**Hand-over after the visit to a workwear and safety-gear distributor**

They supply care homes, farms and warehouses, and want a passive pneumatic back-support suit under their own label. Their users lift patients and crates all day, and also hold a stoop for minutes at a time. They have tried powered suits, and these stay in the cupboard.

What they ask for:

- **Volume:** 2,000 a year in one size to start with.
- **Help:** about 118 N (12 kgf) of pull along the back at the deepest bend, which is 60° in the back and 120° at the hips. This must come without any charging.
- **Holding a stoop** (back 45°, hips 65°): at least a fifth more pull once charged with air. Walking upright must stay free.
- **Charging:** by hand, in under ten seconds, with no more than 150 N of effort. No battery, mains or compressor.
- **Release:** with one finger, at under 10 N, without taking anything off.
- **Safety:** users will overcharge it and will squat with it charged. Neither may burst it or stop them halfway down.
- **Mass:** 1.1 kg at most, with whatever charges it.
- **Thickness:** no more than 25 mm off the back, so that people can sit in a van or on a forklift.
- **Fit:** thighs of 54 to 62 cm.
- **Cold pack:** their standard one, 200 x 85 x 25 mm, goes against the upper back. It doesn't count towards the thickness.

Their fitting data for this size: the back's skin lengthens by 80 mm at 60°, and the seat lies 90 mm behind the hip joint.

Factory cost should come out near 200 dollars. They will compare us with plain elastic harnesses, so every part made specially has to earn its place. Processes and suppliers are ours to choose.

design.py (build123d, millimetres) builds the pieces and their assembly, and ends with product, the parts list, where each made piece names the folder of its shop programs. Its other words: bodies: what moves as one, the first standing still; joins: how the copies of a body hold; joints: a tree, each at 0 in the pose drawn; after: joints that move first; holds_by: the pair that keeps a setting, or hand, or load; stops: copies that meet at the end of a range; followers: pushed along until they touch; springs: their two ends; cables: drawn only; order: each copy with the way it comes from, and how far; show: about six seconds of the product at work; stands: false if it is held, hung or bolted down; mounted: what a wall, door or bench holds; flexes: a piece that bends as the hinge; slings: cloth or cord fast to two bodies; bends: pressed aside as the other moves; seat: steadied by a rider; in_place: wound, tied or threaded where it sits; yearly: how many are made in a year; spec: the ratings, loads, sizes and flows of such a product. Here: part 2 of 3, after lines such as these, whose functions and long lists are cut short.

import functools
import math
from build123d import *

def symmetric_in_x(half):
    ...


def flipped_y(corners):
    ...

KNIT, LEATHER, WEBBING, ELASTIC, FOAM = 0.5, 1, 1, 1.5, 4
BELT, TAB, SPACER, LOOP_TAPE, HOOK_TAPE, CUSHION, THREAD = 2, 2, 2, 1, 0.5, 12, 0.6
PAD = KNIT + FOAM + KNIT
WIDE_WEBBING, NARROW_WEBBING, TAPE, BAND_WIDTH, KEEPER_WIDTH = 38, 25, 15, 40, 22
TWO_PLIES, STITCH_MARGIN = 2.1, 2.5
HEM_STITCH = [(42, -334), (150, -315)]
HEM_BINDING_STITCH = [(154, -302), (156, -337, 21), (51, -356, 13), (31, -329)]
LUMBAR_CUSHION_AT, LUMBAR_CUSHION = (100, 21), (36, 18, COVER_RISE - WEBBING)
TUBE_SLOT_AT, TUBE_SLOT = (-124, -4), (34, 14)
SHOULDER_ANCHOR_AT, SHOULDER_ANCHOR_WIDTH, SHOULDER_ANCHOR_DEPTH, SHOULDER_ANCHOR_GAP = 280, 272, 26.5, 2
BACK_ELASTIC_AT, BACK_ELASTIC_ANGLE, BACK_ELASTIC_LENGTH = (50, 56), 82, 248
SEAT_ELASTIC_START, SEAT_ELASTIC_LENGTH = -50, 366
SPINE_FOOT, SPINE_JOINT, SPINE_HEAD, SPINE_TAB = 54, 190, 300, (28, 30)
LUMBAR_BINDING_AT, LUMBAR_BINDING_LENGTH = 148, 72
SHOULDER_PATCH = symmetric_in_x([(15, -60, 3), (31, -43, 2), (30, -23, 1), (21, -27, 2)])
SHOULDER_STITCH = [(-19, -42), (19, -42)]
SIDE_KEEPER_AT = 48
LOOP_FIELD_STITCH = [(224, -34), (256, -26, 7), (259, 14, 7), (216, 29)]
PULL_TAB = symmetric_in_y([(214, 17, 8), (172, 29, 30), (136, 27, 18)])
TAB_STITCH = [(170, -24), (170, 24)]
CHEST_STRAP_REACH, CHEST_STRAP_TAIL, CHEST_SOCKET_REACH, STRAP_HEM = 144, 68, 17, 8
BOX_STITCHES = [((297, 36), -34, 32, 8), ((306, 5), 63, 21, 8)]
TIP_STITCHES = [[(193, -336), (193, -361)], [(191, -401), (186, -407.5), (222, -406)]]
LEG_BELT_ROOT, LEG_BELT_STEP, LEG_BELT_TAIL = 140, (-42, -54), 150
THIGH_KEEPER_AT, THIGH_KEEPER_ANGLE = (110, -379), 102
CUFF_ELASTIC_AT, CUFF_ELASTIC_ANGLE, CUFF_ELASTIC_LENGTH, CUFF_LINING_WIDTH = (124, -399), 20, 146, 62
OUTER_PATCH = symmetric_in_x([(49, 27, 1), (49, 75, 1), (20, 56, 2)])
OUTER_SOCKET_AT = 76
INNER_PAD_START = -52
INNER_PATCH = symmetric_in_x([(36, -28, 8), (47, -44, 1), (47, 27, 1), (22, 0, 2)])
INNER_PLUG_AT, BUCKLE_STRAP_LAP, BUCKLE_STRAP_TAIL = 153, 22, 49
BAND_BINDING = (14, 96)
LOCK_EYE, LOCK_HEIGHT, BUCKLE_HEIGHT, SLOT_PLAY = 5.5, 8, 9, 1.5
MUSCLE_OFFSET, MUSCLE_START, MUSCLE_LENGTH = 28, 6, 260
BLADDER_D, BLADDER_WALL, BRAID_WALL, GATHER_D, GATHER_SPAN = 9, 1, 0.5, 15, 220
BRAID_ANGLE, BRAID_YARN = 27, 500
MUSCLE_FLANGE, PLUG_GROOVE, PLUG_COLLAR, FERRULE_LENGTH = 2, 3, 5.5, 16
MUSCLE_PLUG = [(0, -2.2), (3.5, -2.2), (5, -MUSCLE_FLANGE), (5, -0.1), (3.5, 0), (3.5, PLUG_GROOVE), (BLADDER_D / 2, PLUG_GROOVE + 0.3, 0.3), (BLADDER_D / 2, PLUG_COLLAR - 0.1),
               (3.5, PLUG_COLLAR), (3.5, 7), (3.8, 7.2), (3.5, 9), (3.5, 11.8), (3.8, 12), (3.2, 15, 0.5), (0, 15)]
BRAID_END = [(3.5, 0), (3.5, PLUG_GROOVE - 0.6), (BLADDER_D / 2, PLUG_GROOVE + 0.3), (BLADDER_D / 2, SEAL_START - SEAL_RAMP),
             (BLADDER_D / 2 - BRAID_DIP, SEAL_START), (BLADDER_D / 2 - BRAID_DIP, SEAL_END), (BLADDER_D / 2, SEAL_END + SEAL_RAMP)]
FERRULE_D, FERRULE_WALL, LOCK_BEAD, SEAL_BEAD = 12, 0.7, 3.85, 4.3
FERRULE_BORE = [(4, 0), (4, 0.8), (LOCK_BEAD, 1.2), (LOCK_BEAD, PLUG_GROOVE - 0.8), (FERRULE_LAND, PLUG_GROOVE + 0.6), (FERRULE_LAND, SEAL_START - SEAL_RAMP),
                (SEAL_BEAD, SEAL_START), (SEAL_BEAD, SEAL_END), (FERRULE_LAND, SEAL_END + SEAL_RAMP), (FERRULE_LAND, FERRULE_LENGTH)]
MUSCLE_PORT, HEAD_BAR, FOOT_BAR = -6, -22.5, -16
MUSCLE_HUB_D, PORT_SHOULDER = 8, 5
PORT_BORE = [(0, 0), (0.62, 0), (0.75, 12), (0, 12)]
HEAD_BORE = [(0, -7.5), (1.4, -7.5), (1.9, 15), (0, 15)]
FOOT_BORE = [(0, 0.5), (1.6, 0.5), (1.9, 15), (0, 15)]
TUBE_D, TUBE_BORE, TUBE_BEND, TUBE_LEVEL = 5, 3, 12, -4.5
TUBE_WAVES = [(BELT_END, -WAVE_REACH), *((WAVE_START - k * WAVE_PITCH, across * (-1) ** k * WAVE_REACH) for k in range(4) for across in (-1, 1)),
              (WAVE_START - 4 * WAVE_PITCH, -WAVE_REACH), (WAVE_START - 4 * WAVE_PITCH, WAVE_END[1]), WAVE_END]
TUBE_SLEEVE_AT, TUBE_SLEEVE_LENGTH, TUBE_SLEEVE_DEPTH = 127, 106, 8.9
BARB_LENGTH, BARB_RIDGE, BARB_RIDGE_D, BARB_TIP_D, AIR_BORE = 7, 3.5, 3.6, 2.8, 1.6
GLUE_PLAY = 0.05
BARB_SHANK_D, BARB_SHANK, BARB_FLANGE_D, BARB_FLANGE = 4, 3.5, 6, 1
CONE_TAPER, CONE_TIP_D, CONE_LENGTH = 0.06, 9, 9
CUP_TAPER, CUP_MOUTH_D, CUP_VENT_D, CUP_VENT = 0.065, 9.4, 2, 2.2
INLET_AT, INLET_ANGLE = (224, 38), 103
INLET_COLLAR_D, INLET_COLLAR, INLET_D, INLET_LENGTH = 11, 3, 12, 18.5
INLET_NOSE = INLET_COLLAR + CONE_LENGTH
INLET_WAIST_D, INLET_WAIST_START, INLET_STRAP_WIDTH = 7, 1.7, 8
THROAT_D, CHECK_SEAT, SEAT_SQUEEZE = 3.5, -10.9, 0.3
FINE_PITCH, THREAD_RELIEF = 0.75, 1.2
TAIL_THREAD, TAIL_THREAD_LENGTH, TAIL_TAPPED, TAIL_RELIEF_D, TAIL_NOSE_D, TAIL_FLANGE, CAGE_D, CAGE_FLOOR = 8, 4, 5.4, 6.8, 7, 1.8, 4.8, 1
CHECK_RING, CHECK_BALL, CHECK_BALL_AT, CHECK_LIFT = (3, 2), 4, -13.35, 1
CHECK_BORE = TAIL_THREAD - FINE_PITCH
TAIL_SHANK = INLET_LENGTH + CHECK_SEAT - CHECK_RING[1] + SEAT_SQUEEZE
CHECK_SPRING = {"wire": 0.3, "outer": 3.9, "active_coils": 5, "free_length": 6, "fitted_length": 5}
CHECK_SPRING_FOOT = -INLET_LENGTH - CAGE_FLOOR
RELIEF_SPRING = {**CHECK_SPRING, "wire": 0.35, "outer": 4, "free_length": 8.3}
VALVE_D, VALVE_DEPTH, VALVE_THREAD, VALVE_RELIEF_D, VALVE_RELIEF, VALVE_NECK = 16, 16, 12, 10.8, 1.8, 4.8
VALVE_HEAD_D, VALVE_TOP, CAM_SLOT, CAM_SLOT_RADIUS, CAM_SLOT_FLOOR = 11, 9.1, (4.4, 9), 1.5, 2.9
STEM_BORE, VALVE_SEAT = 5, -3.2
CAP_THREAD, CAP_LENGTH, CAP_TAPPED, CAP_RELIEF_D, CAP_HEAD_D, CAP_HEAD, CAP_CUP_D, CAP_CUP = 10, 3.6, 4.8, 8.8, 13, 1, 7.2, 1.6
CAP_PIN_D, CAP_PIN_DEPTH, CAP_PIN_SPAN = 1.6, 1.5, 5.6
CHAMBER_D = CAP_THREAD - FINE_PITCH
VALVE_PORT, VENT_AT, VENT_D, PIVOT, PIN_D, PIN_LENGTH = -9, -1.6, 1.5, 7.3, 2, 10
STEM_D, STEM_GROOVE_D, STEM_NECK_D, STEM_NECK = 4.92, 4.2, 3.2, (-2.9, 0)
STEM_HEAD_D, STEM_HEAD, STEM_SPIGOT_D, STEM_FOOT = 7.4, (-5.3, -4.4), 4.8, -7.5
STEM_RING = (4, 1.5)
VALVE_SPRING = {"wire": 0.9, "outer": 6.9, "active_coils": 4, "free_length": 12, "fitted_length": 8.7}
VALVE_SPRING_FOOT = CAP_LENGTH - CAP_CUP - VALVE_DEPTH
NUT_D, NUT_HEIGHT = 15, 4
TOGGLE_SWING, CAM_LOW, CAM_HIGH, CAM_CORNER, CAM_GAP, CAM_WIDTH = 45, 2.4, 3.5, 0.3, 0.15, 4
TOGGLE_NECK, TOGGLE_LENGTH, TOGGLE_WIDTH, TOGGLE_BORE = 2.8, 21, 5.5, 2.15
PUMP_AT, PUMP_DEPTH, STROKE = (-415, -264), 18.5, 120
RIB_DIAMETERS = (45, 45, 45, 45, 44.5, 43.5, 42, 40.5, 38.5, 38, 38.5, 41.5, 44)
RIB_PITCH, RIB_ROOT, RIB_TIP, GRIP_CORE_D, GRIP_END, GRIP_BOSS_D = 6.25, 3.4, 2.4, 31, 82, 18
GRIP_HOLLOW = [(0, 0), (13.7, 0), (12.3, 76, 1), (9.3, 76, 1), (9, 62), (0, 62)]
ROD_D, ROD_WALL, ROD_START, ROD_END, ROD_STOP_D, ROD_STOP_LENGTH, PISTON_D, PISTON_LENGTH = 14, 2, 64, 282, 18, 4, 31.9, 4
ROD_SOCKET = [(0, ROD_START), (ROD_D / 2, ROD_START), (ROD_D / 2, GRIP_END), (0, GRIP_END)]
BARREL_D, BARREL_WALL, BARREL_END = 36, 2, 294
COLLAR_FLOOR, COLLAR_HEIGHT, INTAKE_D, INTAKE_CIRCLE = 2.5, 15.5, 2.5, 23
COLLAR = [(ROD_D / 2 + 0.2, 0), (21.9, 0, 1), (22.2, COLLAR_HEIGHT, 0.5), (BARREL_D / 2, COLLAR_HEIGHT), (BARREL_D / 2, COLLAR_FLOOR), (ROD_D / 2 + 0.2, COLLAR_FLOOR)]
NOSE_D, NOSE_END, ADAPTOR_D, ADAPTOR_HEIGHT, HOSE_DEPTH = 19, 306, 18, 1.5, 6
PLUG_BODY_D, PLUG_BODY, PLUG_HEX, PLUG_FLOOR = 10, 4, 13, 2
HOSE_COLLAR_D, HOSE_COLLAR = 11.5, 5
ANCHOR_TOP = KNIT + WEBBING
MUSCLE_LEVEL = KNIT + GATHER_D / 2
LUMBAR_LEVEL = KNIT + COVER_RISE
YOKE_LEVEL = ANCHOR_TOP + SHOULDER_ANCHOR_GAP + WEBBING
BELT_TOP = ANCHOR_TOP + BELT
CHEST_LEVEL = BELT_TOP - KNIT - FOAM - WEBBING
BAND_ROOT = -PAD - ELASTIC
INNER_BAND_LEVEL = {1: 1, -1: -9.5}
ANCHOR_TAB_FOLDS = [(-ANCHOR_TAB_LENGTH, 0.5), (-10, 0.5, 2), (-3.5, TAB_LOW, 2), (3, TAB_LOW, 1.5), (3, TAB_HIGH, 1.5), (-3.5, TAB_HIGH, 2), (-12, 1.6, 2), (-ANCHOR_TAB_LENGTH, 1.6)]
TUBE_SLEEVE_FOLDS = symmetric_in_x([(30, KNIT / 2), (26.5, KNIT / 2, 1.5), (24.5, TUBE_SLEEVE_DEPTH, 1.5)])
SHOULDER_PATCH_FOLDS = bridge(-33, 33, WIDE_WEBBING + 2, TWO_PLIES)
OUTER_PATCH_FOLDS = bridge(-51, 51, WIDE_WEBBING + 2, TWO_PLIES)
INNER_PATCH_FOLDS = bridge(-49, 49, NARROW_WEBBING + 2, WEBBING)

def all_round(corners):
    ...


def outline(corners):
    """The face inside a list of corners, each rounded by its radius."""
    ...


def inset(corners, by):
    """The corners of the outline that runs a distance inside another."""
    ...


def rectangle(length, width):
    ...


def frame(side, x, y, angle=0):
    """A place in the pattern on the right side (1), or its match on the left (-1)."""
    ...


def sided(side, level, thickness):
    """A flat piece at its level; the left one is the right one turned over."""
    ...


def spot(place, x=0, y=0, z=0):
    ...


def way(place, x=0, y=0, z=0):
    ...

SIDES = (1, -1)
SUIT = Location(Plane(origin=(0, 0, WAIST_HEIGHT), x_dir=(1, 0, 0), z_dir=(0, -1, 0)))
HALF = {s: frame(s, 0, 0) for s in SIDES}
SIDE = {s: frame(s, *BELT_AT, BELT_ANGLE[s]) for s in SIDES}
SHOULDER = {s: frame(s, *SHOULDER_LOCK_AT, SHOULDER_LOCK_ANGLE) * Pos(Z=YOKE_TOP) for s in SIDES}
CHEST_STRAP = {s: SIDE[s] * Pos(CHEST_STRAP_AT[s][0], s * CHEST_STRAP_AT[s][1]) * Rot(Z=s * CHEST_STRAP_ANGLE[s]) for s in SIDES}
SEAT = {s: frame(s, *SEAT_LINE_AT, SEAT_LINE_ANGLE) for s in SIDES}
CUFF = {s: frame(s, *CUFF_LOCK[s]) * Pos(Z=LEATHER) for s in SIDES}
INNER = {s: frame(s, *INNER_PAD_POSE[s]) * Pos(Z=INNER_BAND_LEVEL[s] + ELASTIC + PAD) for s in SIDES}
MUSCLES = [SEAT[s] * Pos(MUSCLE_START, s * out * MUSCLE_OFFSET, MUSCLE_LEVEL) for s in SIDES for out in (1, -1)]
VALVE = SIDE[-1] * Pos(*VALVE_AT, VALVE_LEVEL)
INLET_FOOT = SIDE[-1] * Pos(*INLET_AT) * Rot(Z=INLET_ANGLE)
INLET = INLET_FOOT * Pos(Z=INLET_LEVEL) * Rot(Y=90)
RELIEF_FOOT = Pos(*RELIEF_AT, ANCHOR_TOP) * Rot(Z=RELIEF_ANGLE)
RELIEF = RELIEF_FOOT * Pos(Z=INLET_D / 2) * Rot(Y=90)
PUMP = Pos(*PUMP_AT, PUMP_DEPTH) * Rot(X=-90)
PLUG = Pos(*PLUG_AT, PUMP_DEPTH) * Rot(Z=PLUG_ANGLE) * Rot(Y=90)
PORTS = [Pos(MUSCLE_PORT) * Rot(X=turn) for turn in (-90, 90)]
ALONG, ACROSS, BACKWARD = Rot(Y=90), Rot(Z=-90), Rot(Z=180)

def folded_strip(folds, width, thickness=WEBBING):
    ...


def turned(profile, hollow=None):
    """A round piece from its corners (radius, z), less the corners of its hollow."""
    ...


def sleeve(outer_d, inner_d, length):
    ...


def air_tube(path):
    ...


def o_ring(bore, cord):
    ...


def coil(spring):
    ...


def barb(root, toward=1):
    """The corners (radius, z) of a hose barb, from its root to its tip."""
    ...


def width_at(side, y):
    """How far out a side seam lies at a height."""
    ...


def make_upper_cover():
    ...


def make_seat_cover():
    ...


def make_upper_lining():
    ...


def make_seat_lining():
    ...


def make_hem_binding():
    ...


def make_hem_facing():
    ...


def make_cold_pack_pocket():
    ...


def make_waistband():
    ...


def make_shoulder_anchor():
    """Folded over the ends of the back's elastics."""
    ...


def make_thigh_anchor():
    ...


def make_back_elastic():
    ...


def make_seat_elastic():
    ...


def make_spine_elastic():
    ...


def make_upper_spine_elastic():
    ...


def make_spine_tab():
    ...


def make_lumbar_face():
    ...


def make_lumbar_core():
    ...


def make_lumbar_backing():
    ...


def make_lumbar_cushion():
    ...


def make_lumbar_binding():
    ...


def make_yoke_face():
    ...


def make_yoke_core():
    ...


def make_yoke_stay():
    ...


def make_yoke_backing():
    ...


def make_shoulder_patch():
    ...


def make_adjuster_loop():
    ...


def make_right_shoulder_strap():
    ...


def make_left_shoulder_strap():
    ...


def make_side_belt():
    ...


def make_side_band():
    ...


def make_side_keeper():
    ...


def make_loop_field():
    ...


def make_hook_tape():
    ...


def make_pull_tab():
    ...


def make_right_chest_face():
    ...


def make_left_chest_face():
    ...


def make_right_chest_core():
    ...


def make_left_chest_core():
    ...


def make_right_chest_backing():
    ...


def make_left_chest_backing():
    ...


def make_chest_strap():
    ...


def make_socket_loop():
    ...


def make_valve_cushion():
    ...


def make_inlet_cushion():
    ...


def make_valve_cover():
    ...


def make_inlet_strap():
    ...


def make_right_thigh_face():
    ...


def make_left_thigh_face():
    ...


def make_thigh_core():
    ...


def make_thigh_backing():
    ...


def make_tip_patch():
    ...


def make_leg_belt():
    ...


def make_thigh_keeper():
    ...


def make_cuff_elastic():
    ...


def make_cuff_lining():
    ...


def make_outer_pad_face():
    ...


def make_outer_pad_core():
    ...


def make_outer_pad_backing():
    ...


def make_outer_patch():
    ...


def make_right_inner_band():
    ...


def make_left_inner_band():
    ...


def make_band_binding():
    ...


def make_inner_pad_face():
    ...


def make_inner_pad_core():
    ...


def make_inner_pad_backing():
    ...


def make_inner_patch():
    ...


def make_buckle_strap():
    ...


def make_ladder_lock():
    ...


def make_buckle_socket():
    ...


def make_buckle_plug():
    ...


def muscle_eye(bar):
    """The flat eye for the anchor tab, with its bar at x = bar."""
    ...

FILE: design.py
def muscle_head_body():
    plug, plate = turned(MUSCLE_PLUG), muscle_eye(HEAD_BAR)
    hub = turned([(0, -13), (2, -13), (MUSCLE_HUB_D / 2, -9), (MUSCLE_HUB_D / 2, -1), (0, -1)])
    port = turned([(0, 0), (2.6, 0), (2.6, PORT_SHOULDER - 0.1), *barb(PORT_SHOULDER), (0, PORT_SHOULDER + BARB_LENGTH)])
    with BuildPart() as head:
        with Locations(ALONG):
            add([plug, hub])
        add(plate)
        with Locations(*PORTS):
            add(port)
    return head.part


def make_muscle_head():
    body, bore, port_bore = muscle_head_body(), turned(HEAD_BORE), turned(PORT_BORE)
    with BuildPart() as head:
        add(body)
        add(bore, rotation=(0, 90, 0), mode=Mode.SUBTRACT)
        with Locations(*PORTS):
            add(port_bore, mode=Mode.SUBTRACT)
    return head.part


def make_muscle_foot():
    plug, plate = turned(MUSCLE_PLUG, FOOT_BORE), muscle_eye(FOOT_BAR)
    with BuildPart() as foot:
        add(plug, rotation=(0, 90, 0))
        add(plate)
    return foot.part


BLADDER_LENGTH = MUSCLE_LENGTH - 2 * PLUG_COLLAR
BRAID_SLACK = BRAID_YARN * math.cos(math.radians(BRAID_ANGLE)) - (MUSCLE_LENGTH - 2 * FERRULE_LENGTH)
GATHER_RISE = (GATHER_D - BLADDER_D) / 2 - BRAID_WALL
GATHERS = math.ceil(math.sqrt((GATHER_SPAN + BRAID_SLACK) ** 2 - GATHER_SPAN ** 2) / (2 * GATHER_RISE))
GATHER_PITCH = GATHER_SPAN / GATHERS


def make_bladder():
    return sleeve(BLADDER_D, BLADDER_D - 2 * BLADDER_WALL, BLADDER_LENGTH)


def lined(bore, wall):
    """A round shell from the corners (radius, z) of its inside."""
    return turned([*bore, *((radius + wall, z) for radius, z in reversed(bore))])


def make_braid():
    start = (MUSCLE_LENGTH - GATHER_SPAN) / 2
    gathers = [(BLADDER_D / 2 + k % 2 * GATHER_RISE, start + k * GATHER_PITCH / 2) for k in range(2 * GATHERS + 1)]
    return lined([*BRAID_END, *gathers, *((radius, MUSCLE_LENGTH - z) for radius, z in reversed(BRAID_END))], BRAID_WALL)


def make_ferrule():
    return lined(FERRULE_BORE, FERRULE_WALL)


def make_anchor_tab():
    return folded_strip(ANCHOR_TAB_FOLDS, TAPE)


def make_tube_sleeve():
    return folded_strip(TUBE_SLEEVE_FOLDS, TUBE_SLEEVE_LENGTH, KNIT)


def make_link_tube():
    return sleeve(TUBE_D, TUBE_BORE, 2 * (MUSCLE_OFFSET - PORT_SHOULDER))


def port(muscle, toward, out=0):
    return spot(MUSCLES[muscle], MUSCLE_PORT, toward * (PORT_SHOULDER + out))


def make_centre_tube():
    with BuildLine() as path:
        first = Line(port(1, -1), port(1, -1, BARB_LENGTH))
        TangentArc(first @ 1, port(3, 1, BARB_LENGTH), tangent=first % 1)
        Line(port(3, 1, BARB_LENGTH), port(3, 1))
    return air_tube(path.wire())


def make_valve_tube():
    tail, valve = -INLET_LENGTH - TAIL_FLANGE, -VALVE_D / 2 - BARB_FLANGE
    with BuildLine() as path:
        first = Line(spot(INLET, z=tail), spot(INLET, z=tail - BARB_LENGTH))
        bend = JernArc(first @ 1, first % 1, TUBE_BEND, 180 - INLET_ANGLE)
        last = Line(spot(VALVE, valve - BARB_LENGTH, 0, VALVE_PORT), spot(VALVE, valve, 0, VALVE_PORT))
        Spline(bend @ 1, last @ 0, tangents=[bend % 1, last % 0], tangent_scalars=[1, 1])
    return air_tube(path.wire())


def make_feed_tube():
    """From the valve down behind the left belt, in waves that let the belt stretch, and through the waistband to the first muscle."""
    belt, out = SIDE[-1], VALVE_D / 2 + BARB_FLANGE
    turn, down_belt = out + BARB_LENGTH + TUBE_BEND, way(belt, -1)
    with BuildLine() as waves:
        FilletPolyline(*TUBE_WAVES, radius=TUBE_BEND)
    slack = waves.wire().moved(belt * Pos(Z=TUBE_LEVEL))
    start, end = (spot(belt, *point, TUBE_LEVEL) for point in (TUBE_WAVES[0], TUBE_WAVES[-1]))
    with BuildLine() as path:
        FilletPolyline(spot(VALVE, 0, -out, VALVE_PORT), spot(VALVE, 0, -turn, VALVE_PORT), spot(VALVE, -75, -turn, VALVE_PORT), radius=TUBE_BEND)
        Spline(spot(VALVE, -75, -turn, VALVE_PORT), start, tangents=[down_belt, down_belt])
        add(slack)
        Spline(end, spot(belt, 12, 33, TUBE_LEVEL), (-150, -15, TUBE_LEVEL), (*TUBE_SLOT_AT, KNIT + WEBBING / 2), port(2, -1, BARB_LENGTH + 6),
               tangents=[down_belt, way(MUSCLES[2], 0, 1)], tangent_scalars=[1, 1])
        Line(port(2, -1, BARB_LENGTH + 6), port(2, -1))
    return air_tube(path.wire())


def make_relief_tube():
    with BuildLine() as path:
        first = Line(port(0, 1), port(0, 1, BARB_LENGTH))
        last = Line(spot(RELIEF, z=BARB_LENGTH), spot(RELIEF))
        Spline(first @ 1, last @ 0, tangents=[first % 1, last % 0], tangent_scalars=[1, 1])
    return air_tube(path.wire())


# ---------------------------------------------------------------- inlet, relief valve and vent valve

def nipple(seat_d, shank, flange_d, flange):
    """The outside of a barb with a flange, and a shank for a seat."""
    shank_r = (seat_d - GLUE_PLAY) / 2
    return [(shank_r - 0.3, -shank), (shank_r, 0.6 - shank), (shank_r, 0), (flange_d / 2, 0), (flange_d / 2, flange), *barb(flange)]


def bored(outside, bore_d):
    return turned([(bore_d / 2, outside[0][1]), *outside, (bore_d / 2, outside[-1][1])])

BARB = nipple(BARB_SHANK_D, BARB_SHANK, BARB_FLANGE_D, BARB_FLANGE)
BALL_CAGE = [(TAIL_NOSE_D / 2 - 0.2, -TAIL_SHANK), (TAIL_NOSE_D / 2, 0.2 - TAIL_SHANK), (TAIL_NOSE_D / 2, -TAIL_THREAD_LENGTH), (TAIL_THREAD / 2, 0.5 - TAIL_THREAD_LENGTH),
             (TAIL_THREAD / 2, -THREAD_RELIEF), (TAIL_RELIEF_D / 2, -THREAD_RELIEF), (TAIL_RELIEF_D / 2, 0), (INLET_D / 2, 0), (INLET_D / 2, TAIL_FLANGE)]
INLET_TAIL = [*BALL_CAGE, *barb(TAIL_FLANGE)]
INLET_WAIST = (-INLET_WAIST_START - INLET_STRAP_WIDTH - 0.2, -INLET_WAIST_START + 0.2)
BALL_HOUSING = [(INLET_D / 2 - 0.3, -INLET_LENGTH), (INLET_D / 2, 0.3 - INLET_LENGTH), (INLET_D / 2, INLET_WAIST[0]), (INLET_WAIST_D / 2, INLET_WAIST[0]),
                (INLET_WAIST_D / 2, INLET_WAIST[1]), (INLET_D / 2, INLET_WAIST[1]), (INLET_D / 2, 0)]
BALL_CHAMBER = [(THROAT_D / 2, CHECK_SEAT), (CHECK_BORE / 2, CHECK_SEAT), (CHECK_BORE / 2, TAIL_TAPPED - INLET_LENGTH),
                (TAIL_THREAD / 2, TAIL_TAPPED - INLET_LENGTH), (TAIL_THREAD / 2, -INLET_LENGTH)]
RELIEF_BODY = [*BALL_HOUSING, *barb(0)]
RELIEF_THROAT = [(AIR_BORE / 2, BARB_LENGTH), (AIR_BORE / 2, INLET_WAIST[1] + 0.3 * (THROAT_D - AIR_BORE)), (THROAT_D / 2, INLET_WAIST[1])]
INLET_BODY = [*BALL_HOUSING, (INLET_COLLAR_D / 2, 0), (INLET_COLLAR_D / 2, INLET_COLLAR - 0.5),
              (INLET_COLLAR_D / 2 - 0.5, INLET_COLLAR), ((CONE_TIP_D + CONE_TAPER * CONE_LENGTH) / 2, INLET_COLLAR),
              ((CONE_TIP_D + CONE_TAPER * 0.3) / 2, INLET_NOSE - 0.3), (CONE_TIP_D / 2 - 0.3, INLET_NOSE)]
VALVE_BODY = [(VALVE_D / 2 - 0.5, -VALVE_DEPTH), (VALVE_D / 2, 0.5 - VALVE_DEPTH), (VALVE_D / 2, 0), (VALVE_RELIEF_D / 2, 0), (VALVE_RELIEF_D / 2, VALVE_RELIEF),
              (VALVE_THREAD / 2, VALVE_RELIEF), (VALVE_THREAD / 2, VALVE_NECK - 0.5), (VALVE_HEAD_D / 2, VALVE_NECK),
              (VALVE_HEAD_D / 2, VALVE_TOP - 0.3), (VALVE_HEAD_D / 2 - 0.3, VALVE_TOP)]
STEM_TOP = PIVOT - CAM_LOW - CAM_GAP
VALVE_STEM = [(STEM_SPIGOT_D / 2 - 0.3, STEM_FOOT), (STEM_SPIGOT_D / 2, STEM_FOOT + 0.3), (STEM_SPIGOT_D / 2, STEM_HEAD[0]), (STEM_HEAD_D / 2, STEM_HEAD[0]),
              (STEM_HEAD_D / 2, STEM_HEAD[1]), (STEM_GROOVE_D / 2, STEM_HEAD[1]), (STEM_GROOVE_D / 2, VALVE_SEAT), (STEM_D / 2, VALVE_SEAT), (STEM_D / 2, STEM_NECK[0]),
              (STEM_NECK_D / 2, STEM_NECK[0]), (STEM_NECK_D / 2, STEM_NECK[1]), (STEM_D / 2, STEM_NECK[1]), (STEM_D / 2, STEM_TOP - 0.15), (STEM_D / 2 - 0.15, STEM_TOP)]
VALVE_CAP = [(CAP_HEAD_D / 2, -CAP_HEAD), (CAP_HEAD_D / 2, 0), (CAP_RELIEF_D / 2, 0), (CAP_RELIEF_D / 2, THREAD_RELIEF), (CAP_THREAD / 2, THREAD_RELIEF),
             (CAP_THREAD / 2, CAP_LENGTH - 0.5), (CAP_THREAD / 2 - 0.5, CAP_LENGTH)]
VALVE_NUT = [(NUT_D / 2, 0), (NUT_D / 2, NUT_HEIGHT - 0.6), (NUT_D / 2 - 0.6, NUT_HEIGHT)]


def make_barb():
    return bored(BARB, AIR_BORE)


def ball_cage(outside):
    blank = bored(outside, AIR_BORE)
    with BuildPart() as cage:
        add(blank)
        with BuildSketch(Plane.XY.offset(-TAIL_SHANK)):
            Circle(CAGE_D / 2)
        extrude(amount=TAIL_SHANK + CAGE_FLOOR, mode=Mode.SUBTRACT)
    return cage.part


def make_inlet_tail():
    return ball_cage(INLET_TAIL)


def make_inlet_body():
    return turned([*INLET_BODY, (THROAT_D / 2, INLET_NOSE), *BALL_CHAMBER])


def make_check_ball():
    with BuildPart() as ball:
        Sphere(CHECK_BALL / 2)
    return ball.part


def make_check_spring():
    return coil(CHECK_SPRING)


def make_relief_body():
    return turned([*RELIEF_BODY, *RELIEF_THROAT, *BALL_CHAMBER])


def make_relief_cap():
    return ball_cage(BALL_CAGE)


def make_relief_spring():
    return coil(RELIEF_SPRING)


def make_valve_body():
    blank = bored(VALVE_BODY, STEM_BORE)
    with BuildPart() as body:
        add(blank)
        for diameter, depth in ((CHAMBER_D, VALVE_DEPTH + VALVE_SEAT), (CAP_THREAD, CAP_TAPPED)):
            with BuildSketch(Plane.XY.offset(-VALVE_DEPTH)):
                Circle(diameter / 2)
            extrude(amount=depth, mode=Mode.SUBTRACT)
        with BuildSketch(Plane.XY.offset(CAM_SLOT_FLOOR)):
            RectangleRounded(*CAM_SLOT, CAM_SLOT_RADIUS)
        extrude(amount=VALVE_TOP - CAM_SLOT_FLOOR, mode=Mode.SUBTRACT)
        for diameter, height, toward in ((BARB_SHANK_D, VALVE_PORT, (-1, 0, 0)), (BARB_SHANK_D, VALVE_PORT, (0, -1, 0)), (VENT_D, VENT_AT, (0, 1, 0))):
            with BuildSketch(Plane(origin=(0, 0, height), z_dir=toward)):
                Circle(diameter / 2)
            extrude(amount=VALVE_D, mode=Mode.SUBTRACT)
        with Locations((0, 0, PIVOT)):
            Cylinder(PIN_D / 2, VALVE_D, rotation=(0, 90, 0), mode=Mode.SUBTRACT)
    return body.part


def make_valve_stem():
    return bored(VALVE_STEM, 0)


def make_valve_cap():
    blank = turned([(0, -CAP_HEAD), *VALVE_CAP, (CAP_CUP_D / 2, CAP_LENGTH), (CAP_CUP_D / 2, CAP_LENGTH - CAP_CUP), (0, CAP_LENGTH - CAP_CUP)])
    with BuildPart() as cap:
        add(blank)
        with BuildSketch(Plane.XY.offset(-CAP_HEAD)):
            with PolarLocations(CAP_PIN_SPAN / 2, 2):
                Circle(CAP_PIN_D / 2)
        extrude(amount=CAP_PIN_DEPTH, mode=Mode.SUBTRACT)
    return cap.part


def make_valve_nut():
    return bored(VALVE_NUT, VALVE_THREAD)


def make_valve_spring():
    return coil(VALVE_SPRING)


def make_toggle():
    """A lever along Y on a cam with two flats: the low one lets the poppet shut, the high one holds it open."""
    swing = math.radians(TOGGLE_SWING)

    def cam(low, high, radius):
        return (low - high) * math.sin(swing), -(low + high) * math.cos(swing), radius

    neck = TOGGLE_NECK / 2
    lever = [cam(CAM_LOW, CAM_HIGH, CAM_CORNER), cam(CAM_LOW, -1.8, 1), (neck, 2.2, 1), (neck, 6), (-neck, 6), (-neck, 2.2, 1), cam(-1.2, CAM_HIGH, 1)]
    end = CAM_WIDTH / 2
    bore = [(0, -end), (TOGGLE_BORE / 2 + 0.08, -end), (TOGGLE_BORE / 2, 0), (TOGGLE_BORE / 2 + 0.08, end), (0, end)]
    with BuildPart() as toggle:
        extrude(outline(lever), CAM_WIDTH / 2, both=True)
        paddle = [(CAM_WIDTH / 2, 5.5), (TOGGLE_WIDTH / 2, 9, 4), (TOGGLE_WIDTH / 2, TOGGLE_LENGTH, 1.5)]
        extrude(Plane.ZY * outline(symmetric_in_x(paddle)), neck, both=True)
        revolve(Plane.XZ * outline(bore), Axis.Z, mode=Mode.SUBTRACT)
    return toggle.part


def make_pivot_pin():
    radius = PIN_D / 2
    return turned([(0, 0), (radius - 0.2, 0), (radius, 0.2), (radius, PIN_LENGTH - 0.2), (radius - 0.2, PIN_LENGTH), (0, PIN_LENGTH)])


# ---------------------------------------------------------------- hand pump

def grip_outside():
    corners, core = [(0, 0), (GRIP_HOLLOW[1][0], 0)], GRIP_CORE_D / 2
    for k, diameter in enumerate(RIB_DIAMETERS):
        middle = RIB_ROOT / 2 + k * RIB_PITCH
        corners += [(core, middle - RIB_ROOT / 2, 0.6)] * bool(k) + [(diameter / 2, middle - RIB_TIP / 2, 0.8), (diameter / 2, middle + RIB_TIP / 2, 0.8), (core, middle + RIB_ROOT / 2, 0.6)]
    return [*corners[:-1], (GRIP_BOSS_D / 2, corners[-1][1] + 0.4), (GRIP_BOSS_D / 2, GRIP_END), (0, GRIP_END)]


def make_grip():
    with BuildPart() as grip:
        revolve(Plane.XZ * outline(grip_outside()), Axis.Z)
        revolve(Plane.XZ * outline(GRIP_HOLLOW), Axis.Z, mode=Mode.SUBTRACT)
        revolve(Plane.XZ * outline(ROD_SOCKET), Axis.Z, mode=Mode.SUBTRACT)
    return grip.part


def make_pump_rod():
    """With its stop and its piston."""
    radius, bore, stop = ROD_D / 2, ROD_D / 2 - ROD_WALL, GRIP_END + COLLAR_FLOOR + STROKE
    return turned([(bore, ROD_START), (radius, ROD_START), (radius, stop), (ROD_STOP_D / 2, stop), (ROD_STOP_D / 2, stop + ROD_STOP_LENGTH), (radius, stop + ROD_STOP_LENGTH),
                   (radius, ROD_END), (PISTON_D / 2, ROD_END), (PISTON_D / 2, ROD_END + PISTON_LENGTH), (0, ROD_END + PISTON_LENGTH), (0, ROD_END), (bore, ROD_END)])


def make_barrel():
    radius, bore, foot, top, socket = BARREL_D / 2, BARREL_D / 2 - BARREL_WALL, GRIP_END + COLLAR_FLOOR, BARREL_END - BARREL_WALL, NOSE_END - HOSE_DEPTH
    return turned([(bore, foot), (radius, foot), (radius, BARREL_END, 1), (NOSE_D / 2, BARREL_END, 0.8), (NOSE_D / 2, NOSE_END, 0.5), (TUBE_D / 2, NOSE_END),
                   (TUBE_D / 2, socket), (TUBE_BORE / 2, socket), (TUBE_BORE / 2, top), (bore, top)])


def make_pump_collar():
    with BuildPart() as collar:
        revolve(Plane.XZ * outline(COLLAR), Axis.Z)
        with PolarLocations(INTAKE_CIRCLE / 2, 2):
            Hole(INTAKE_D / 2)
    return collar.part


def make_hose_adaptor():
    return turned([(TUBE_D / 2, 0), (ADAPTOR_D / 2, 0), (ADAPTOR_D / 2, ADAPTOR_HEIGHT, 0.4), (TUBE_D / 2, ADAPTOR_HEIGHT)])


def make_pump_hose():
    with BuildLine() as path:
        first = Line(spot(PUMP, z=NOSE_END - HOSE_DEPTH), spot(PUMP, z=NOSE_END + 8))
        Spline(first @ 1, spot(PLUG, z=-BARB_LENGTH), tangents=[first % 1, way(PLUG, z=1)], tangent_scalars=[1, 1])
        Line(spot(PLUG, z=-BARB_LENGTH), spot(PLUG))
    return air_tube(path.wire())


PLUG_TIP = PLUG_BODY + PLUG_FLOOR + CONE_LENGTH
PLUG_CORNER_R = PLUG_HEX / 2 / math.cos(math.radians(30))
PUMP_PLUG = [*reversed(barb(0, -1)), (PLUG_BODY_D / 2, 0), (PLUG_BODY_D / 2, PLUG_BODY), (PLUG_CORNER_R + 0.5, PLUG_BODY), (PLUG_CORNER_R + 0.5, PLUG_TIP),
             (CUP_MOUTH_D / 2, PLUG_TIP), ((CUP_MOUTH_D - CUP_TAPER * CONE_LENGTH) / 2, PLUG_TIP - CONE_LENGTH)]


def make_pump_plug():
    blank = bored(PUMP_PLUG, AIR_BORE)
    with BuildPart() as plug:
        add(blank)
        with BuildSketch():
            RegularPolygon(PLUG_CORNER_R, 6)
        extrude(amount=2 * PLUG_TIP, both=True, mode=Mode.INTERSECT)
        with Locations((0, 0, PLUG_TIP - CUP_VENT)):
            Cylinder(CUP_VENT_D / 2, 2 * PLUG_HEX, rotation=(90, 0, 0), mode=Mode.SUBTRACT)
    return plug.part


def make_hose_collar():
    return sleeve(HOSE_COLLAR_D, TUBE_D, HOSE_COLLAR)


if __name__ == "__main__":
    def both(piece, place):
        return [SUIT * place(s) * piece for s in SIDES]

    def flat_pair(piece, frames, level, thickness):
        return both(piece, lambda s: frames[s] * sided(s, level, thickness))

    def many(piece, places):
        return [SUIT * place * piece for place in places]

    spine = SUIT * Pos(Z=ANCHOR_TOP) * Rot(Z=90)
    feet = [m * Pos(MUSCLE_LENGTH) * BACKWARD for m in MUSCLES]
    bars = [*(head * Pos(HEAD_BAR) for head in MUSCLES), *(foot * Pos(FOOT_BAR) for foot in feet)]
    cuff_strip = {s: frame(s, *CUFF_ELASTIC_AT, CUFF_ELASTIC_ANGLE) * Pos(-CUFF_ELASTIC_LENGTH / 2) for s in SIDES}
    locks = [*SHOULDER.values(), *(CUFF[s] * BACKWARD for s in SIDES)]
    sockets = [CHEST_STRAP[-1] * Pos(CHEST_SOCKET_REACH, 0, CHEST_LEVEL - TWO_PLIES), *(CUFF[s] * Pos(OUTER_SOCKET_AT) for s in SIDES)]
    plugs = [CHEST_STRAP[1] * Pos(CHEST_STRAP_REACH, 0, CHEST_LEVEL - WEBBING), *(INNER[s] * Pos(INNER_PLUG_AT) for s in SIDES)]
    valve, inlet, relief, pump, plug = SUIT * VALVE, SUIT * INLET, SUIT * RELIEF, SUIT * PUMP, SUIT * PLUG
    over_waist = Pos(sum(INLET_WAIST) / 2) * ACROSS
    assembly = Compound(children=[
        SUIT * Pos(Z=KNIT) * make_waistband(),  # Waistband-1
        SUIT * make_upper_lining(),  # Upper lining-1
        *flat_pair(make_seat_lining(), HALF, 0, KNIT),  # Seat lining
        SUIT * Pos(Z=KNIT) * make_upper_cover(),  # Upper cover-1
        SUIT * Pos(Z=KNIT) * make_seat_cover(),  # Seat cover-1
        *flat_pair(make_hem_binding(), HALF, 2 * KNIT, WEBBING),  # Hem binding
        SUIT * make_hem_facing(),  # Hem facing-1
        SUIT * Pos(Z=-KNIT) * make_cold_pack_pocket(),  # Cold pack pocket-1
        SUIT * Pos(0, SHOULDER_ANCHOR_AT, ANCHOR_TOP + SHOULDER_ANCHOR_GAP / 2) * Rot(Z=90) * make_shoulder_anchor(),  # Shoulder anchor-1
        *flat_pair(make_thigh_anchor(), HALF, KNIT, WEBBING),  # Thigh anchor
        *both(make_back_elastic(), lambda s: frame(s, *BACK_ELASTIC_AT, BACK_ELASTIC_ANGLE) * Pos(Z=ANCHOR_TOP)),  # Back elastic
        *both(make_seat_elastic(), lambda s: SEAT[s] * Pos(SEAT_ELASTIC_START, 0, ANCHOR_TOP)),  # Seat elastic
        spine * Pos(SPINE_FOOT) * make_spine_elastic(),  # Spine elastic-1
        spine * Pos(SPINE_JOINT) * make_upper_spine_elastic(),  # Upper spine elastic-1
        spine * Pos(SPINE_JOINT - SPINE_TAB[0] / 2, 0, -WEBBING) * make_spine_tab(),  # Spine tab-1
        SUIT * Pos(Z=LUMBAR_LEVEL) * make_lumbar_backing(),  # Lumbar backing-1
        SUIT * Pos(Z=LUMBAR_LEVEL + KNIT) * make_lumbar_core(),  # Lumbar core-1
        SUIT * Pos(Z=LUMBAR_LEVEL + KNIT) * make_lumbar_face(),  # Lumbar face-1
        *both(make_lumbar_binding(), lambda s: HALF[s] * Pos(LUMBAR_BINDING_AT, 0, BELT_TOP + ELASTIC)),  # Lumbar binding
        *both(make_lumbar_cushion(), lambda s: frame(s, *LUMBAR_CUSHION_AT) * Pos(Z=ANCHOR_TOP)),  # Lumbar cushion
        SUIT * Pos(Z=YOKE_LEVEL) * make_yoke_backing(),  # Yoke backing-1
        SUIT * Pos(Z=YOKE_LEVEL + KNIT) * make_yoke_core(),  # Yoke core-1
        SUIT * Pos(Z=YOKE_LEVEL + KNIT) * make_yoke_face(),  # Yoke face-1
        *both(make_yoke_stay(), lambda s: SHOULDER[s] * Pos(Z=KNIT - PAD)),  # Yoke stay
        *both(make_shoulder_patch(), lambda s: SHOULDER[s] * ACROSS),  # Shoulder patch
        *many(make_ladder_lock(), locks),  # Ladder lock
        *many(make_adjuster_loop(), [lock * Pos(-LOCK_EYE) for lock in locks]),  # Adjuster loop
        SUIT * make_right_shoulder_strap(),  # Right shoulder strap-1
        SUIT * make_left_shoulder_strap(),  # Left shoulder strap-1
        *flat_pair(make_side_belt(), SIDE, ANCHOR_TOP, BELT),  # Side belt
        *flat_pair(make_side_band(), SIDE, BELT_TOP, ELASTIC),  # Side band
        *both(make_side_keeper(), lambda s: SIDE[s] * Pos(SIDE_KEEPER_AT) * ACROSS),  # Side keeper
        *flat_pair(make_loop_field(), SIDE, BELT_TOP, LOOP_TAPE),  # Loop field
        *both(make_hook_tape(), lambda s: SIDE[s] * Pos(Z=BELT_TOP + LOOP_TAPE)),  # Hook tape
        *both(make_pull_tab(), lambda s: SIDE[s] * Pos(Z=BELT_TOP + ELASTIC)),  # Pull tab
        SUIT * SIDE[1] * Pos(Z=CHEST_LEVEL) * make_right_chest_backing(),  # Right chest backing-1
        SUIT * SIDE[1] * Pos(Z=CHEST_LEVEL + WEBBING) * make_right_chest_core(),  # Right chest core-1
        SUIT * SIDE[1] * Pos(Z=CHEST_LEVEL + WEBBING) * make_right_chest_face(),  # Right chest face-1
        SUIT * SIDE[-1] * Pos(Z=CHEST_LEVEL) * make_left_chest_backing(),  # Left chest backing-1
        SUIT * SIDE[-1] * Pos(Z=CHEST_LEVEL + WEBBING) * make_left_chest_core(),  # Left chest core-1
        SUIT * SIDE[-1] * Pos(Z=CHEST_LEVEL + WEBBING) * make_left_chest_face(),  # Left chest face-1
        SUIT * plugs[0] * make_chest_strap(),  # Chest strap-1
        *many(make_socket_loop(), sockets),  # Socket loop
        *many(make_buckle_socket(), sockets),  # Buckle socket
        *many(make_buckle_plug(), plugs),  # Buckle plug
        SUIT * SIDE[-1] * Pos(Z=CHEST_LEVEL - CUSHION) * make_valve_cushion(),  # Valve cushion-1
        SUIT * SIDE[-1] * Pos(Z=CHEST_LEVEL - CUSHION) * make_inlet_cushion(),  # Inlet cushion-1
        SUIT * SIDE[-1] * Pos(Z=CHEST_LEVEL - CUSHION - SPACER) * make_valve_cover(),  # Valve cover-1
        *many(make_inlet_strap(), [INLET_FOOT * Pos(Z=CHEST_LEVEL) * over_waist * Rot(X=180), RELIEF_FOOT * over_waist]),  # Inlet strap
        *flat_pair(make_thigh_backing(), HALF, -PAD, KNIT),  # Thigh backing
        *flat_pair(make_thigh_core(), HALF, KNIT - PAD, FOAM),  # Thigh core
        SUIT * Pos(Z=KNIT - PAD) * make_right_thigh_face(),  # Right thigh face-1
        SUIT * Pos(Z=KNIT - PAD) * make_left_thigh_face(),  # Left thigh face-1
        *flat_pair(make_tip_patch(), HALF, 0, LEATHER),  # Tip patch
        *both(make_leg_belt(), lambda s: CUFF[s] * Pos(-LOCK_EYE)),  # Leg belt
        *both(make_thigh_keeper(), lambda s: frame(s, *THIGH_KEEPER_AT, THIGH_KEEPER_ANGLE)),  # Thigh keeper
        *both(make_cuff_elastic(), lambda s: cuff_strip[s] * Pos(Z=BAND_ROOT)),  # Cuff elastic
        *both(make_cuff_lining(), lambda s: cuff_strip[s] * Pos(Z=BAND_ROOT - KNIT)),  # Cuff lining
        *both(make_outer_pad_backing(), lambda s: CUFF[s] * Pos(Z=-PAD)),  # Outer pad backing
        *both(make_outer_pad_core(), lambda s: CUFF[s] * Pos(Z=KNIT - PAD)),  # Outer pad core
        *both(make_outer_pad_face(), lambda s: CUFF[s] * Pos(Z=KNIT - PAD)),  # Outer pad face
        *both(make_outer_patch(), lambda s: CUFF[s] * ACROSS),  # Outer patch
        SUIT * Pos(Z=INNER_BAND_LEVEL[1]) * make_right_inner_band(),  # Right inner band-1
        SUIT * Pos(Z=BAND_ROOT) * make_left_inner_band(),  # Left inner band-1
        *both(make_band_binding(), lambda s: INNER[s] * Pos(INNER_PAD_START - BAND_BINDING[0], 0, -PAD)),  # Band binding
        *both(make_inner_pad_backing(), lambda s: INNER[s] * Pos(Z=-PAD)),  # Inner pad backing
        *both(make_inner_pad_core(), lambda s: INNER[s] * Pos(Z=KNIT - PAD)),  # Inner pad core
        *both(make_inner_pad_face(), lambda s: INNER[s] * Pos(Z=KNIT - PAD)),  # Inner pad face
        *both(make_inner_patch(), lambda s: INNER[s] * ACROSS),  # Inner patch
        *many(make_buckle_strap(), plugs[1:]),  # Buckle strap
        *many(make_muscle_head(), MUSCLES),  # Muscle head
        *many(make_muscle_foot(), feet),  # Muscle foot
        *many(make_bladder(), [m * Pos(PLUG_COLLAR) * ALONG for m in MUSCLES]),  # Bladder
        *many(make_braid(), [m * ALONG for m in MUSCLES]),  # Braid
        *many(make_ferrule(), [end * ALONG for end in MUSCLES + feet]),  # Ferrule
        *many(make_anchor_tab(), [eye_bar * Pos(Z=ANCHOR_TOP - MUSCLE_LEVEL) for eye_bar in bars]),  # Anchor tab
        *many(make_link_tube(), [MUSCLES[k] * Pos(MUSCLE_PORT, -PORT_SHOULDER) * Rot(X=90) for k in (0, 3)]),  # Link tube
        SUIT * make_centre_tube(),  # Centre tube-1
        SUIT * make_feed_tube(),  # Feed tube-1
        SUIT * SIDE[-1] * Pos(TUBE_SLEEVE_AT, 0, ANCHOR_TOP) * ACROSS * Rot(X=180) * make_tube_sleeve(),  # Tube sleeve-1
        SUIT * make_valve_tube(),  # Valve tube-1
        SUIT * make_relief_tube(),  # Relief tube-1
        inlet * make_inlet_body(),  # Inlet body-1
        *many(o_ring(*CHECK_RING), [place * Pos(Z=CHECK_SEAT - (CHECK_RING[1] - SEAT_SQUEEZE) / 2) for place in (INLET, RELIEF)]),  # Check seat
        *many(make_check_ball(), [place * Pos(Z=CHECK_BALL_AT) for place in (INLET, RELIEF)]),  # Check ball
        inlet * Pos(Z=CHECK_SPRING_FOOT) * make_check_spring(),  # Check spring-1
        inlet * Pos(Z=-INLET_LENGTH) * Rot(X=180) * make_inlet_tail(),  # Inlet tail-1
        relief * make_relief_body(),  # Relief body-1
        relief * Pos(Z=CHECK_SPRING_FOOT) * make_relief_spring(),  # Relief spring-1
        relief * Pos(Z=-INLET_LENGTH) * Rot(X=180) * make_relief_cap(),  # Relief cap-1
        valve * make_valve_body(),  # Valve body-1
        valve * make_valve_stem(),  # Valve stem-1
        valve * Pos(Z=(VALVE_SEAT + STEM_HEAD[1]) / 2) * o_ring(*STEM_RING),  # Stem seal-1
        valve * Pos(Z=VALVE_SPRING_FOOT) * make_valve_spring(),  # Valve spring-1
        valve * Pos(Z=-VALVE_DEPTH) * make_valve_cap(),  # Valve cap-1
        valve * Pos(Z=KNIT) * make_valve_nut(),  # Valve nut-1
        valve * Pos(Z=PIVOT) * Rot(X=TOGGLE_SWING) * Location(Plane(origin=(0, 0, 0), x_dir=(0, -1, 0), z_dir=(-1, 0, 0))) * make_toggle(),  # Toggle-1
        valve * Pos(-PIN_LENGTH / 2, 0, PIVOT) * ALONG * make_pivot_pin(),  # Pivot pin-1
        *many(make_barb(), [VALVE * Rot(Z=turn) * Pos(VALVE_D / 2, 0, VALVE_PORT) * ALONG for turn in (180, 270)]),  # Barb
        pump * make_barrel(),  # Barrel-1
        pump * Pos(Z=GRIP_END) * make_pump_collar(),  # Pump collar-1
        pump * Pos(Z=NOSE_END) * make_hose_adaptor(),  # Hose adaptor-1
        pump * make_grip(),  # Grip-1
        pump * make_pump_rod(),  # Pump rod-1
        SUIT * make_pump_hose(),  # Pump hose-1
        plug * make_pump_plug(),  # Pump plug-1
        plug * Pos(Z=-HOSE_COLLAR) * make_hose_collar(),  # Hose collar-1
    ])


# ---------------------------------------------------------------- the product

GREY, CHARCOAL, BLACK, PALE = "#78787b fabric", "#3c3b40 fabric", "#1d1e23 fabric", "#b5b7b5 fabric"
STRAP, RIBBED, HIDE, DARK_FOAM = "#2a2c2f fabric", "#25282c fabric", "#3e4346 leather", "#2a2a2c foam"
BLUE, BLACK_PLASTIC, BUCKLE = "#2a62b8 plastic", "#16191f plastic", "#34373a plastic"


def made(material, finish, *names, **more):
    return {name: {"folder": name.lower().replace(" ", "_"), "material": material, "finish": finish, **more} for name in names}


def bought(what, material, finish, *names, **more):
    return {name: {"bought": what, "material": material, "finish": finish, **more} for name in names}


def threads(male, diameter, start, end):
    return {"male": male, "d": diameter, "pitch": FINE_PITCH, "from": [0, 0, start], "to": [0, 0, end]}


HAND_PUMP = "hand pump, 32 mm bore x 120 mm stroke, with a nose for 5 mm hose"

PIECES = {
    **made("fabric", CHARCOAL, "Upper cover", "Seat cover"),
    **made("fabric", GREY, "Lumbar face", "Yoke face", "Right thigh face", "Left thigh face", "Outer pad face", "Inner pad face", "Right chest backing", "Left chest backing"),
    **made("fabric", BLACK, "Upper lining", "Seat lining", "Hem binding", "Hem facing", "Cold pack pocket", "Waistband", "Shoulder anchor", "Thigh anchor", "Lumbar backing",
           "Lumbar binding", "Yoke backing", "Side belt", "Loop field", "Hook tape", "Valve cover", "Tube sleeve", "Thigh backing", "Cuff lining", "Outer pad backing", "Inner pad backing", "Band binding"),
    **made("fabric", PALE, "Back elastic", "Seat elastic", "Side band", "Cuff elastic"),
    **made("fabric", RIBBED, "Right inner band", "Left inner band"),
    **made("fabric", STRAP, "Spine elastic", "Upper spine elastic", "Spine tab", "Adjuster loop", "Chest strap", "Socket loop", "Inlet strap", "Leg belt", "Buckle strap", "Anchor tab", "Yoke stay"),
    **made("leather", HIDE, "Shoulder patch", "Side keeper", "Pull tab", "Right chest face", "Left chest face", "Tip patch", "Thigh keeper", "Outer patch", "Inner patch"),
    **made("foam", DARK_FOAM, "Lumbar core", "Lumbar cushion", "Yoke core", "Right chest core", "Left chest core", "Valve cushion", "Inlet cushion", "Thigh core", "Outer pad core", "Inner pad core"),
    **made("PA6-GF30", BLACK_PLASTIC, "Muscle head", "Muscle foot"),
    **made("TPE", "#d9d2c0 rubber", "Bladder"),
    **made("aluminium 5052-H32", "aluminium", "Ferrule", set=True),
    **made("brass C360", "brass", "Barb", "Valve stem"),
    **made("brass C360", "brass", "Inlet body", "Relief body", threads=[threads(False, TAIL_THREAD, -INLET_LENGTH, TAIL_TAPPED - INLET_LENGTH)]),
    **made("brass C360", "brass", "Inlet tail", "Relief cap", threads=[threads(True, TAIL_THREAD, -TAIL_THREAD_LENGTH, -THREAD_RELIEF)]),
    **made("brass C360", "brass", "Valve cap", threads=[threads(True, CAP_THREAD, CAP_LENGTH, THREAD_RELIEF)]),
    **made("brass C360", "nickel", "Pump plug"),
    **made("aluminium 6061-T6", "black anodised aluminium", "Valve body",
           threads=[threads(True, VALVE_THREAD, VALVE_NECK, VALVE_RELIEF), threads(False, CAP_THREAD, -VALVE_DEPTH, CAP_TAPPED - VALVE_DEPTH)]),
    **made("aluminium 6061-T6", "black anodised aluminium", "Valve nut", threads=[threads(False, VALVE_THREAD, 0, NUT_HEIGHT)]),
    **made("stainless steel 304", "stainless steel", "Check spring", "Relief spring", "Valve spring"),
    **made("zinc", "black paint", "Toggle"),
    **made("acetal (POM)", "#e6e6e8 plastic", "Hose collar"),
    **bought(HAND_PUMP, "ABS", BLUE, "Barrel"),
    **bought(HAND_PUMP, "ABS", BLACK_PLASTIC, "Pump collar", "Hose adaptor", "Grip", "Pump rod"),
    **bought("polyester webbing 38 x 1, by the metre", "fabric", STRAP, "Right shoulder strap", "Left shoulder strap"),
    **bought("braided polyester sleeving, 9 mm, closing to 6.5 and opening to 18, by the metre", "fabric", BLACK, "Braid"),
    **bought("ladder lock for 38 mm webbing", "acetal (POM)", BUCKLE, "Ladder lock"),
    **bought("side-release buckle 25 mm, socket", "acetal (POM)", BUCKLE, "Buckle socket"),
    **bought("side-release buckle 25 mm, plug", "acetal (POM)", BUCKLE, "Buckle plug"),
    **bought("polyurethane tube 5 x 3, by the metre", "TPU", BLACK_PLASTIC, "Link tube", "Centre tube", "Feed tube", "Valve tube", "Relief tube", "Pump hose"),
    "Check seat": {"bought": "ORING 3x2"},
    "Stem seal": {"bought": "ORING 4x1.5"},
    "Check ball": {"bought": "BALL 4", "material": "stainless steel 316"},
    "Pivot pin": {"bought": "ISO2338 2x10", "material": "stainless steel 304"},
}


def copies(name, *numbers):
    return [f"{name}-{n}" for n in numbers]


def layers(pad, n=1):
    return [f"{pad} {layer}-{n}" for layer in ("backing", "core", "face")]


def thigh_layers(n):
    return [f"Thigh backing-{n}", f"Thigh core-{n}", f"{HAND[n]} thigh face-1"]


def joined(how, first, *others):
    return [[first, other, how] for other in others]


def padded(backing, core, face):
    return [*joined("glue", core, backing, face), [backing, face, "sew"]]


def put(*names, way=(0, -1, 0), travel=40):
    return {"put": list(names), "from": list(way), "travel": travel}


def laid(*names, way=(0, -1, 0), travel=40):
    return [put(name, way=way, travel=travel) for name in names]


def threaded(*names):
    return {"put": list(names), "in_place": "threaded"}


def group(name, *steps):
    return {"group": name, "steps": list(steps)}


def world(place, x=0, y=0, z=0):
    return list(spot(SUIT * place, x, y, z))


def toward(place, x=0, y=0, z=0):
    return list(way(SUIT * place, x, y, z))


AIR_BAR, RELIEF_BAR, MUSCLE_PULL = 1.4, 2, 200
HAND, LEG, LEG_MUSCLES = {1: "Right", 2: "Left"}, {1: "right thigh", 2: "left thigh"}, {1: (1, 2), 2: (3, 4)}
BEHIND = (0, 1, 0)


def under_cover(n):
    """What of a thigh's pieces lies under the seat's cover."""
    return [*thigh_layers(n), f"Thigh anchor-{n}", *(copy for m in LEG_MUSCLES[n] for copy in (f"Muscle foot-{m}", f"Ferrule-{m + 4}", f"Anchor tab-{m + 4}"))]


def cuff_copies(n):
    return [*under_cover(n), *layers("Outer pad", n), *layers("Inner pad", n), f"{HAND[n]} inner band-1",
            *(f"{name}-{n}" for name in ("Tip patch", "Leg belt", "Thigh keeper", "Cuff elastic", "Cuff lining", "Outer patch",
                                         "Band binding", "Inner patch", "Buckle strap")),
            *(f"{name}-{n + 2}" for name in ("Ladder lock", "Adjuster loop")), *(f"{name}-{n + 1}" for name in ("Socket loop", "Buckle socket", "Buckle plug"))]


def side_joins(n):
    chest, panel = layers(f"{HAND[n]} chest"), thigh_layers(n)
    outer, inner, band = layers("Outer pad", n), layers("Inner pad", n), f"{HAND[n]} inner band-1"
    return [
        *padded(*chest), *padded(*panel), *padded(*outer), *padded(*inner),
        *joined("sew", "Waistband-1", f"Seat lining-{n}", f"Back elastic-{n}", f"Seat elastic-{n}", f"Side belt-{n}", f"Side keeper-{n}"),
        *joined("glue", f"Lumbar cushion-{n}", "Waistband-1", "Lumbar backing-1"),
        *joined("sew", f"Back elastic-{n}", "Shoulder anchor-1"),
        *joined("sew", f"Yoke stay-{n}", "Shoulder anchor-1", "Yoke backing-1", "Yoke face-1", f"Adjuster loop-{n}"),
        *joined("sew", f"Seat lining-{n}", "Seat cover-1", "Upper lining-1"),
        *joined("sew", f"Hem binding-{n}", "Seat cover-1", "Hem facing-1"),
        *joined("sew", f"Lumbar binding-{n}", "Lumbar backing-1", f"Side band-{n}"),
        *joined("sew", f"Thigh anchor-{n}", panel[2], f"Seat lining-{n}", f"Seat elastic-{n}"),
        *joined("sew", f"Side belt-{n}", f"Loop field-{n}", f"Side band-{n}"),
        *joined("sew", f"Pull tab-{n}", f"Side band-{n}", f"Hook tape-{n}"),
        *joined("sew", f"Loop field-{n}", chest[2]),
        *joined("sew", f"Loop field-{n}", f"Hook tape-{n}"),  # held by hook and loop
        *joined("sew", f"{HAND[n]} shoulder strap-1", chest[0]),
        *joined("sew", "Yoke face-1", f"Shoulder patch-{n}", f"Adjuster loop-{n}"),
        # Straps in ladder locks and buckle plugs slide when they are set by hand, and then hold by friction
        *joined("linked", f"Ladder lock-{n}", f"Adjuster loop-{n}", f"{HAND[n]} shoulder strap-1"),
        *joined("sew", panel[2], f"Seat lining-{n}", f"Tip patch-{n}", f"Thigh keeper-{n}", f"Leg belt-{n}"),
        *joined("sew", panel[0], f"Cuff elastic-{n}", band),
        *joined("sew", f"Cuff elastic-{n}", f"Cuff lining-{n}"),
        *joined("linked", f"Ladder lock-{n + 2}", f"Adjuster loop-{n + 2}", f"Leg belt-{n}"),
        *joined("sew", outer[2], f"Adjuster loop-{n + 2}", f"Socket loop-{n + 1}", f"Outer patch-{n}"),
        *joined("sew", band, inner[0], f"Band binding-{n}"),
        *joined("sew", inner[2], f"Buckle strap-{n}", f"Inner patch-{n}"),
        *joined("linked", f"Buckle socket-{n + 1}", f"Socket loop-{n + 1}"),
        *joined("linked", f"Buckle plug-{n + 1}", f"Buckle strap-{n}"),
        *(join for m in LEG_MUSCLES[n] for join in (
            *joined("crimp", f"Bladder-{m}", f"Muscle head-{m}", f"Muscle foot-{m}"),
            *joined("crimp", f"Braid-{m}", f"Bladder-{m}", f"Muscle head-{m}", f"Muscle foot-{m}", f"Ferrule-{m}", f"Ferrule-{m + 4}"),
            *joined("linked", f"Anchor tab-{m}", f"Muscle head-{m}"), *joined("linked", f"Anchor tab-{m + 4}", f"Muscle foot-{m}"),
            *joined("sew", "Waistband-1", f"Anchor tab-{m}"), *joined("sew", f"Thigh anchor-{n}", f"Anchor tab-{m + 4}"))),
        *joined("press", f"Link tube-{n}", *copies("Muscle head", *LEG_MUSCLES[n])),
    ]


def top_of(folds, x):
    """The height of a patch's face over the place x."""
    return width_at([(z, along) for along, z, *_ in folds], x) + LEATHER / 2


def stitch(body, place, corners, folds=((0, -LEATHER / 2), (1, -LEATHER / 2)), closed=True):
    """A line of stitches along corners, on a flat face or over the steps of a patch."""
    turns, marks = all_round([(x, y, max([*radius, 2])) for x, y, *radius in corners]), []
    for k, (here, way_in, way_out, turn, radius) in enumerate(turns):
        reach = radius * math.tan(abs(turn) / 2)
        ends = [(here, way_out)] if k == 0 else [(here, way_in)]
        marks += [(here - way_in * reach, way_in), (here + way_out * reach, way_out)] if closed or 0 < k < len(turns) - 1 else ends
    marks += marks[:closed]
    steps = [[(a + along * ((x - a.X) / along.X), along) for x, *_ in folds[1:-1] if (x - a.X) * (b.X - x) > 1] for (a, along), (b, _) in zip(marks, marks[1:])]
    run = [point for mark, over in zip(marks, [*steps, []]) for point in sorted([mark, *over], key=lambda m: (m[0] - mark[0]).length)]
    return {"d": THREAD, "finish": "#141517 fabric",
            "through": [[body, world(place, p.X, p.Y, top_of(folds, p.X) + THREAD / 2), toward(place, along.X, along.Y)] for p, along in run]}


def across(body, place, width):
    """A line of stitches across a tape."""
    return stitch(body, place, [(0, STITCH_MARGIN / 2 - width / 2), (0, width / 2 - STITCH_MARGIN / 2)], closed=False)


def topstitching(side, n):
    def handed(corners):
        return corners if side > 0 else flipped_y(corners)

    tab, chest = SIDE[side] * Pos(Z=BELT_TOP + ELASTIC + TAB), SIDE[side] * Pos(Z=BELT_TOP)
    return [
        stitch("shoulders", SHOULDER[side] * ACROSS, inset(SHOULDER_PATCH, STITCH_MARGIN), SHOULDER_PATCH_FOLDS),
        stitch("shoulders", SHOULDER[side] * ACROSS, SHOULDER_STITCH, SHOULDER_PATCH_FOLDS, closed=False),
        stitch("shoulders", tab, inset(PULL_TAB, STITCH_MARGIN)),
        stitch("shoulders", tab, TAB_STITCH, closed=False),
        *(stitch("shoulders", chest * Pos(x, side * y) * Rot(Z=side * angle) * Pos(-length / 2), rectangle(length, width)) for (x, y), angle, length, width in BOX_STITCHES),
        stitch("shoulders", chest, handed(LOOP_FIELD_STITCH), closed=False),
        stitch("hem", HALF[side] * Pos(Z=2 * KNIT), handed(HEM_STITCH), closed=False),
        stitch("hem", HALF[side] * Pos(Z=2 * KNIT + WEBBING), handed(HEM_BINDING_STITCH), closed=False),
        *(stitch(LEG[n], HALF[side] * Pos(Z=LEATHER), handed(line), closed=False) for line in TIP_STITCHES),
        across(LEG[n], CUFF[side] * Pos(STRAP_HEM - LOCK_EYE - LEG_BELT_TAIL, 0, TWO_PLIES - LEATHER), WIDE_WEBBING),
        across(LEG[n], INNER[side] * Pos(STRAP_HEM + INNER_PLUG_AT - BUCKLE_STRAP_TAIL, 0, TWO_PLIES), NARROW_WEBBING),
        *(across(LEG[n], INNER[side] * Pos(INNER_PAD_START - at, 0, ELASTIC - PAD), BAND_BINDING[1]) for at in (STITCH_MARGIN, BAND_BINDING[0] - STITCH_MARGIN)),
        stitch(LEG[n], CUFF[side] * ACROSS, inset(OUTER_PATCH, STITCH_MARGIN), OUTER_PATCH_FOLDS),
        stitch(LEG[n], INNER[side] * ACROSS, inset(INNER_PATCH, STITCH_MARGIN), INNER_PATCH_FOLDS),
    ]


def muscle_steps(m):
    down, up = toward(MUSCLES[m - 1], 1), toward(MUSCLES[m - 1], -1)
    # The ferrules go on as plain rings, wide of the sleeve, and are swaged once both ends are in
    return group(f"muscle {m}", put(f"Bladder-{m}"), threaded(f"Braid-{m}"),
                 put(f"Ferrule-{m}", way=up), put(f"Ferrule-{m + 4}", way=down), put(f"Muscle head-{m}", way=up), put(f"Muscle foot-{m}", way=down),
                 threaded(*copies("Anchor tab", m, m + 4)))
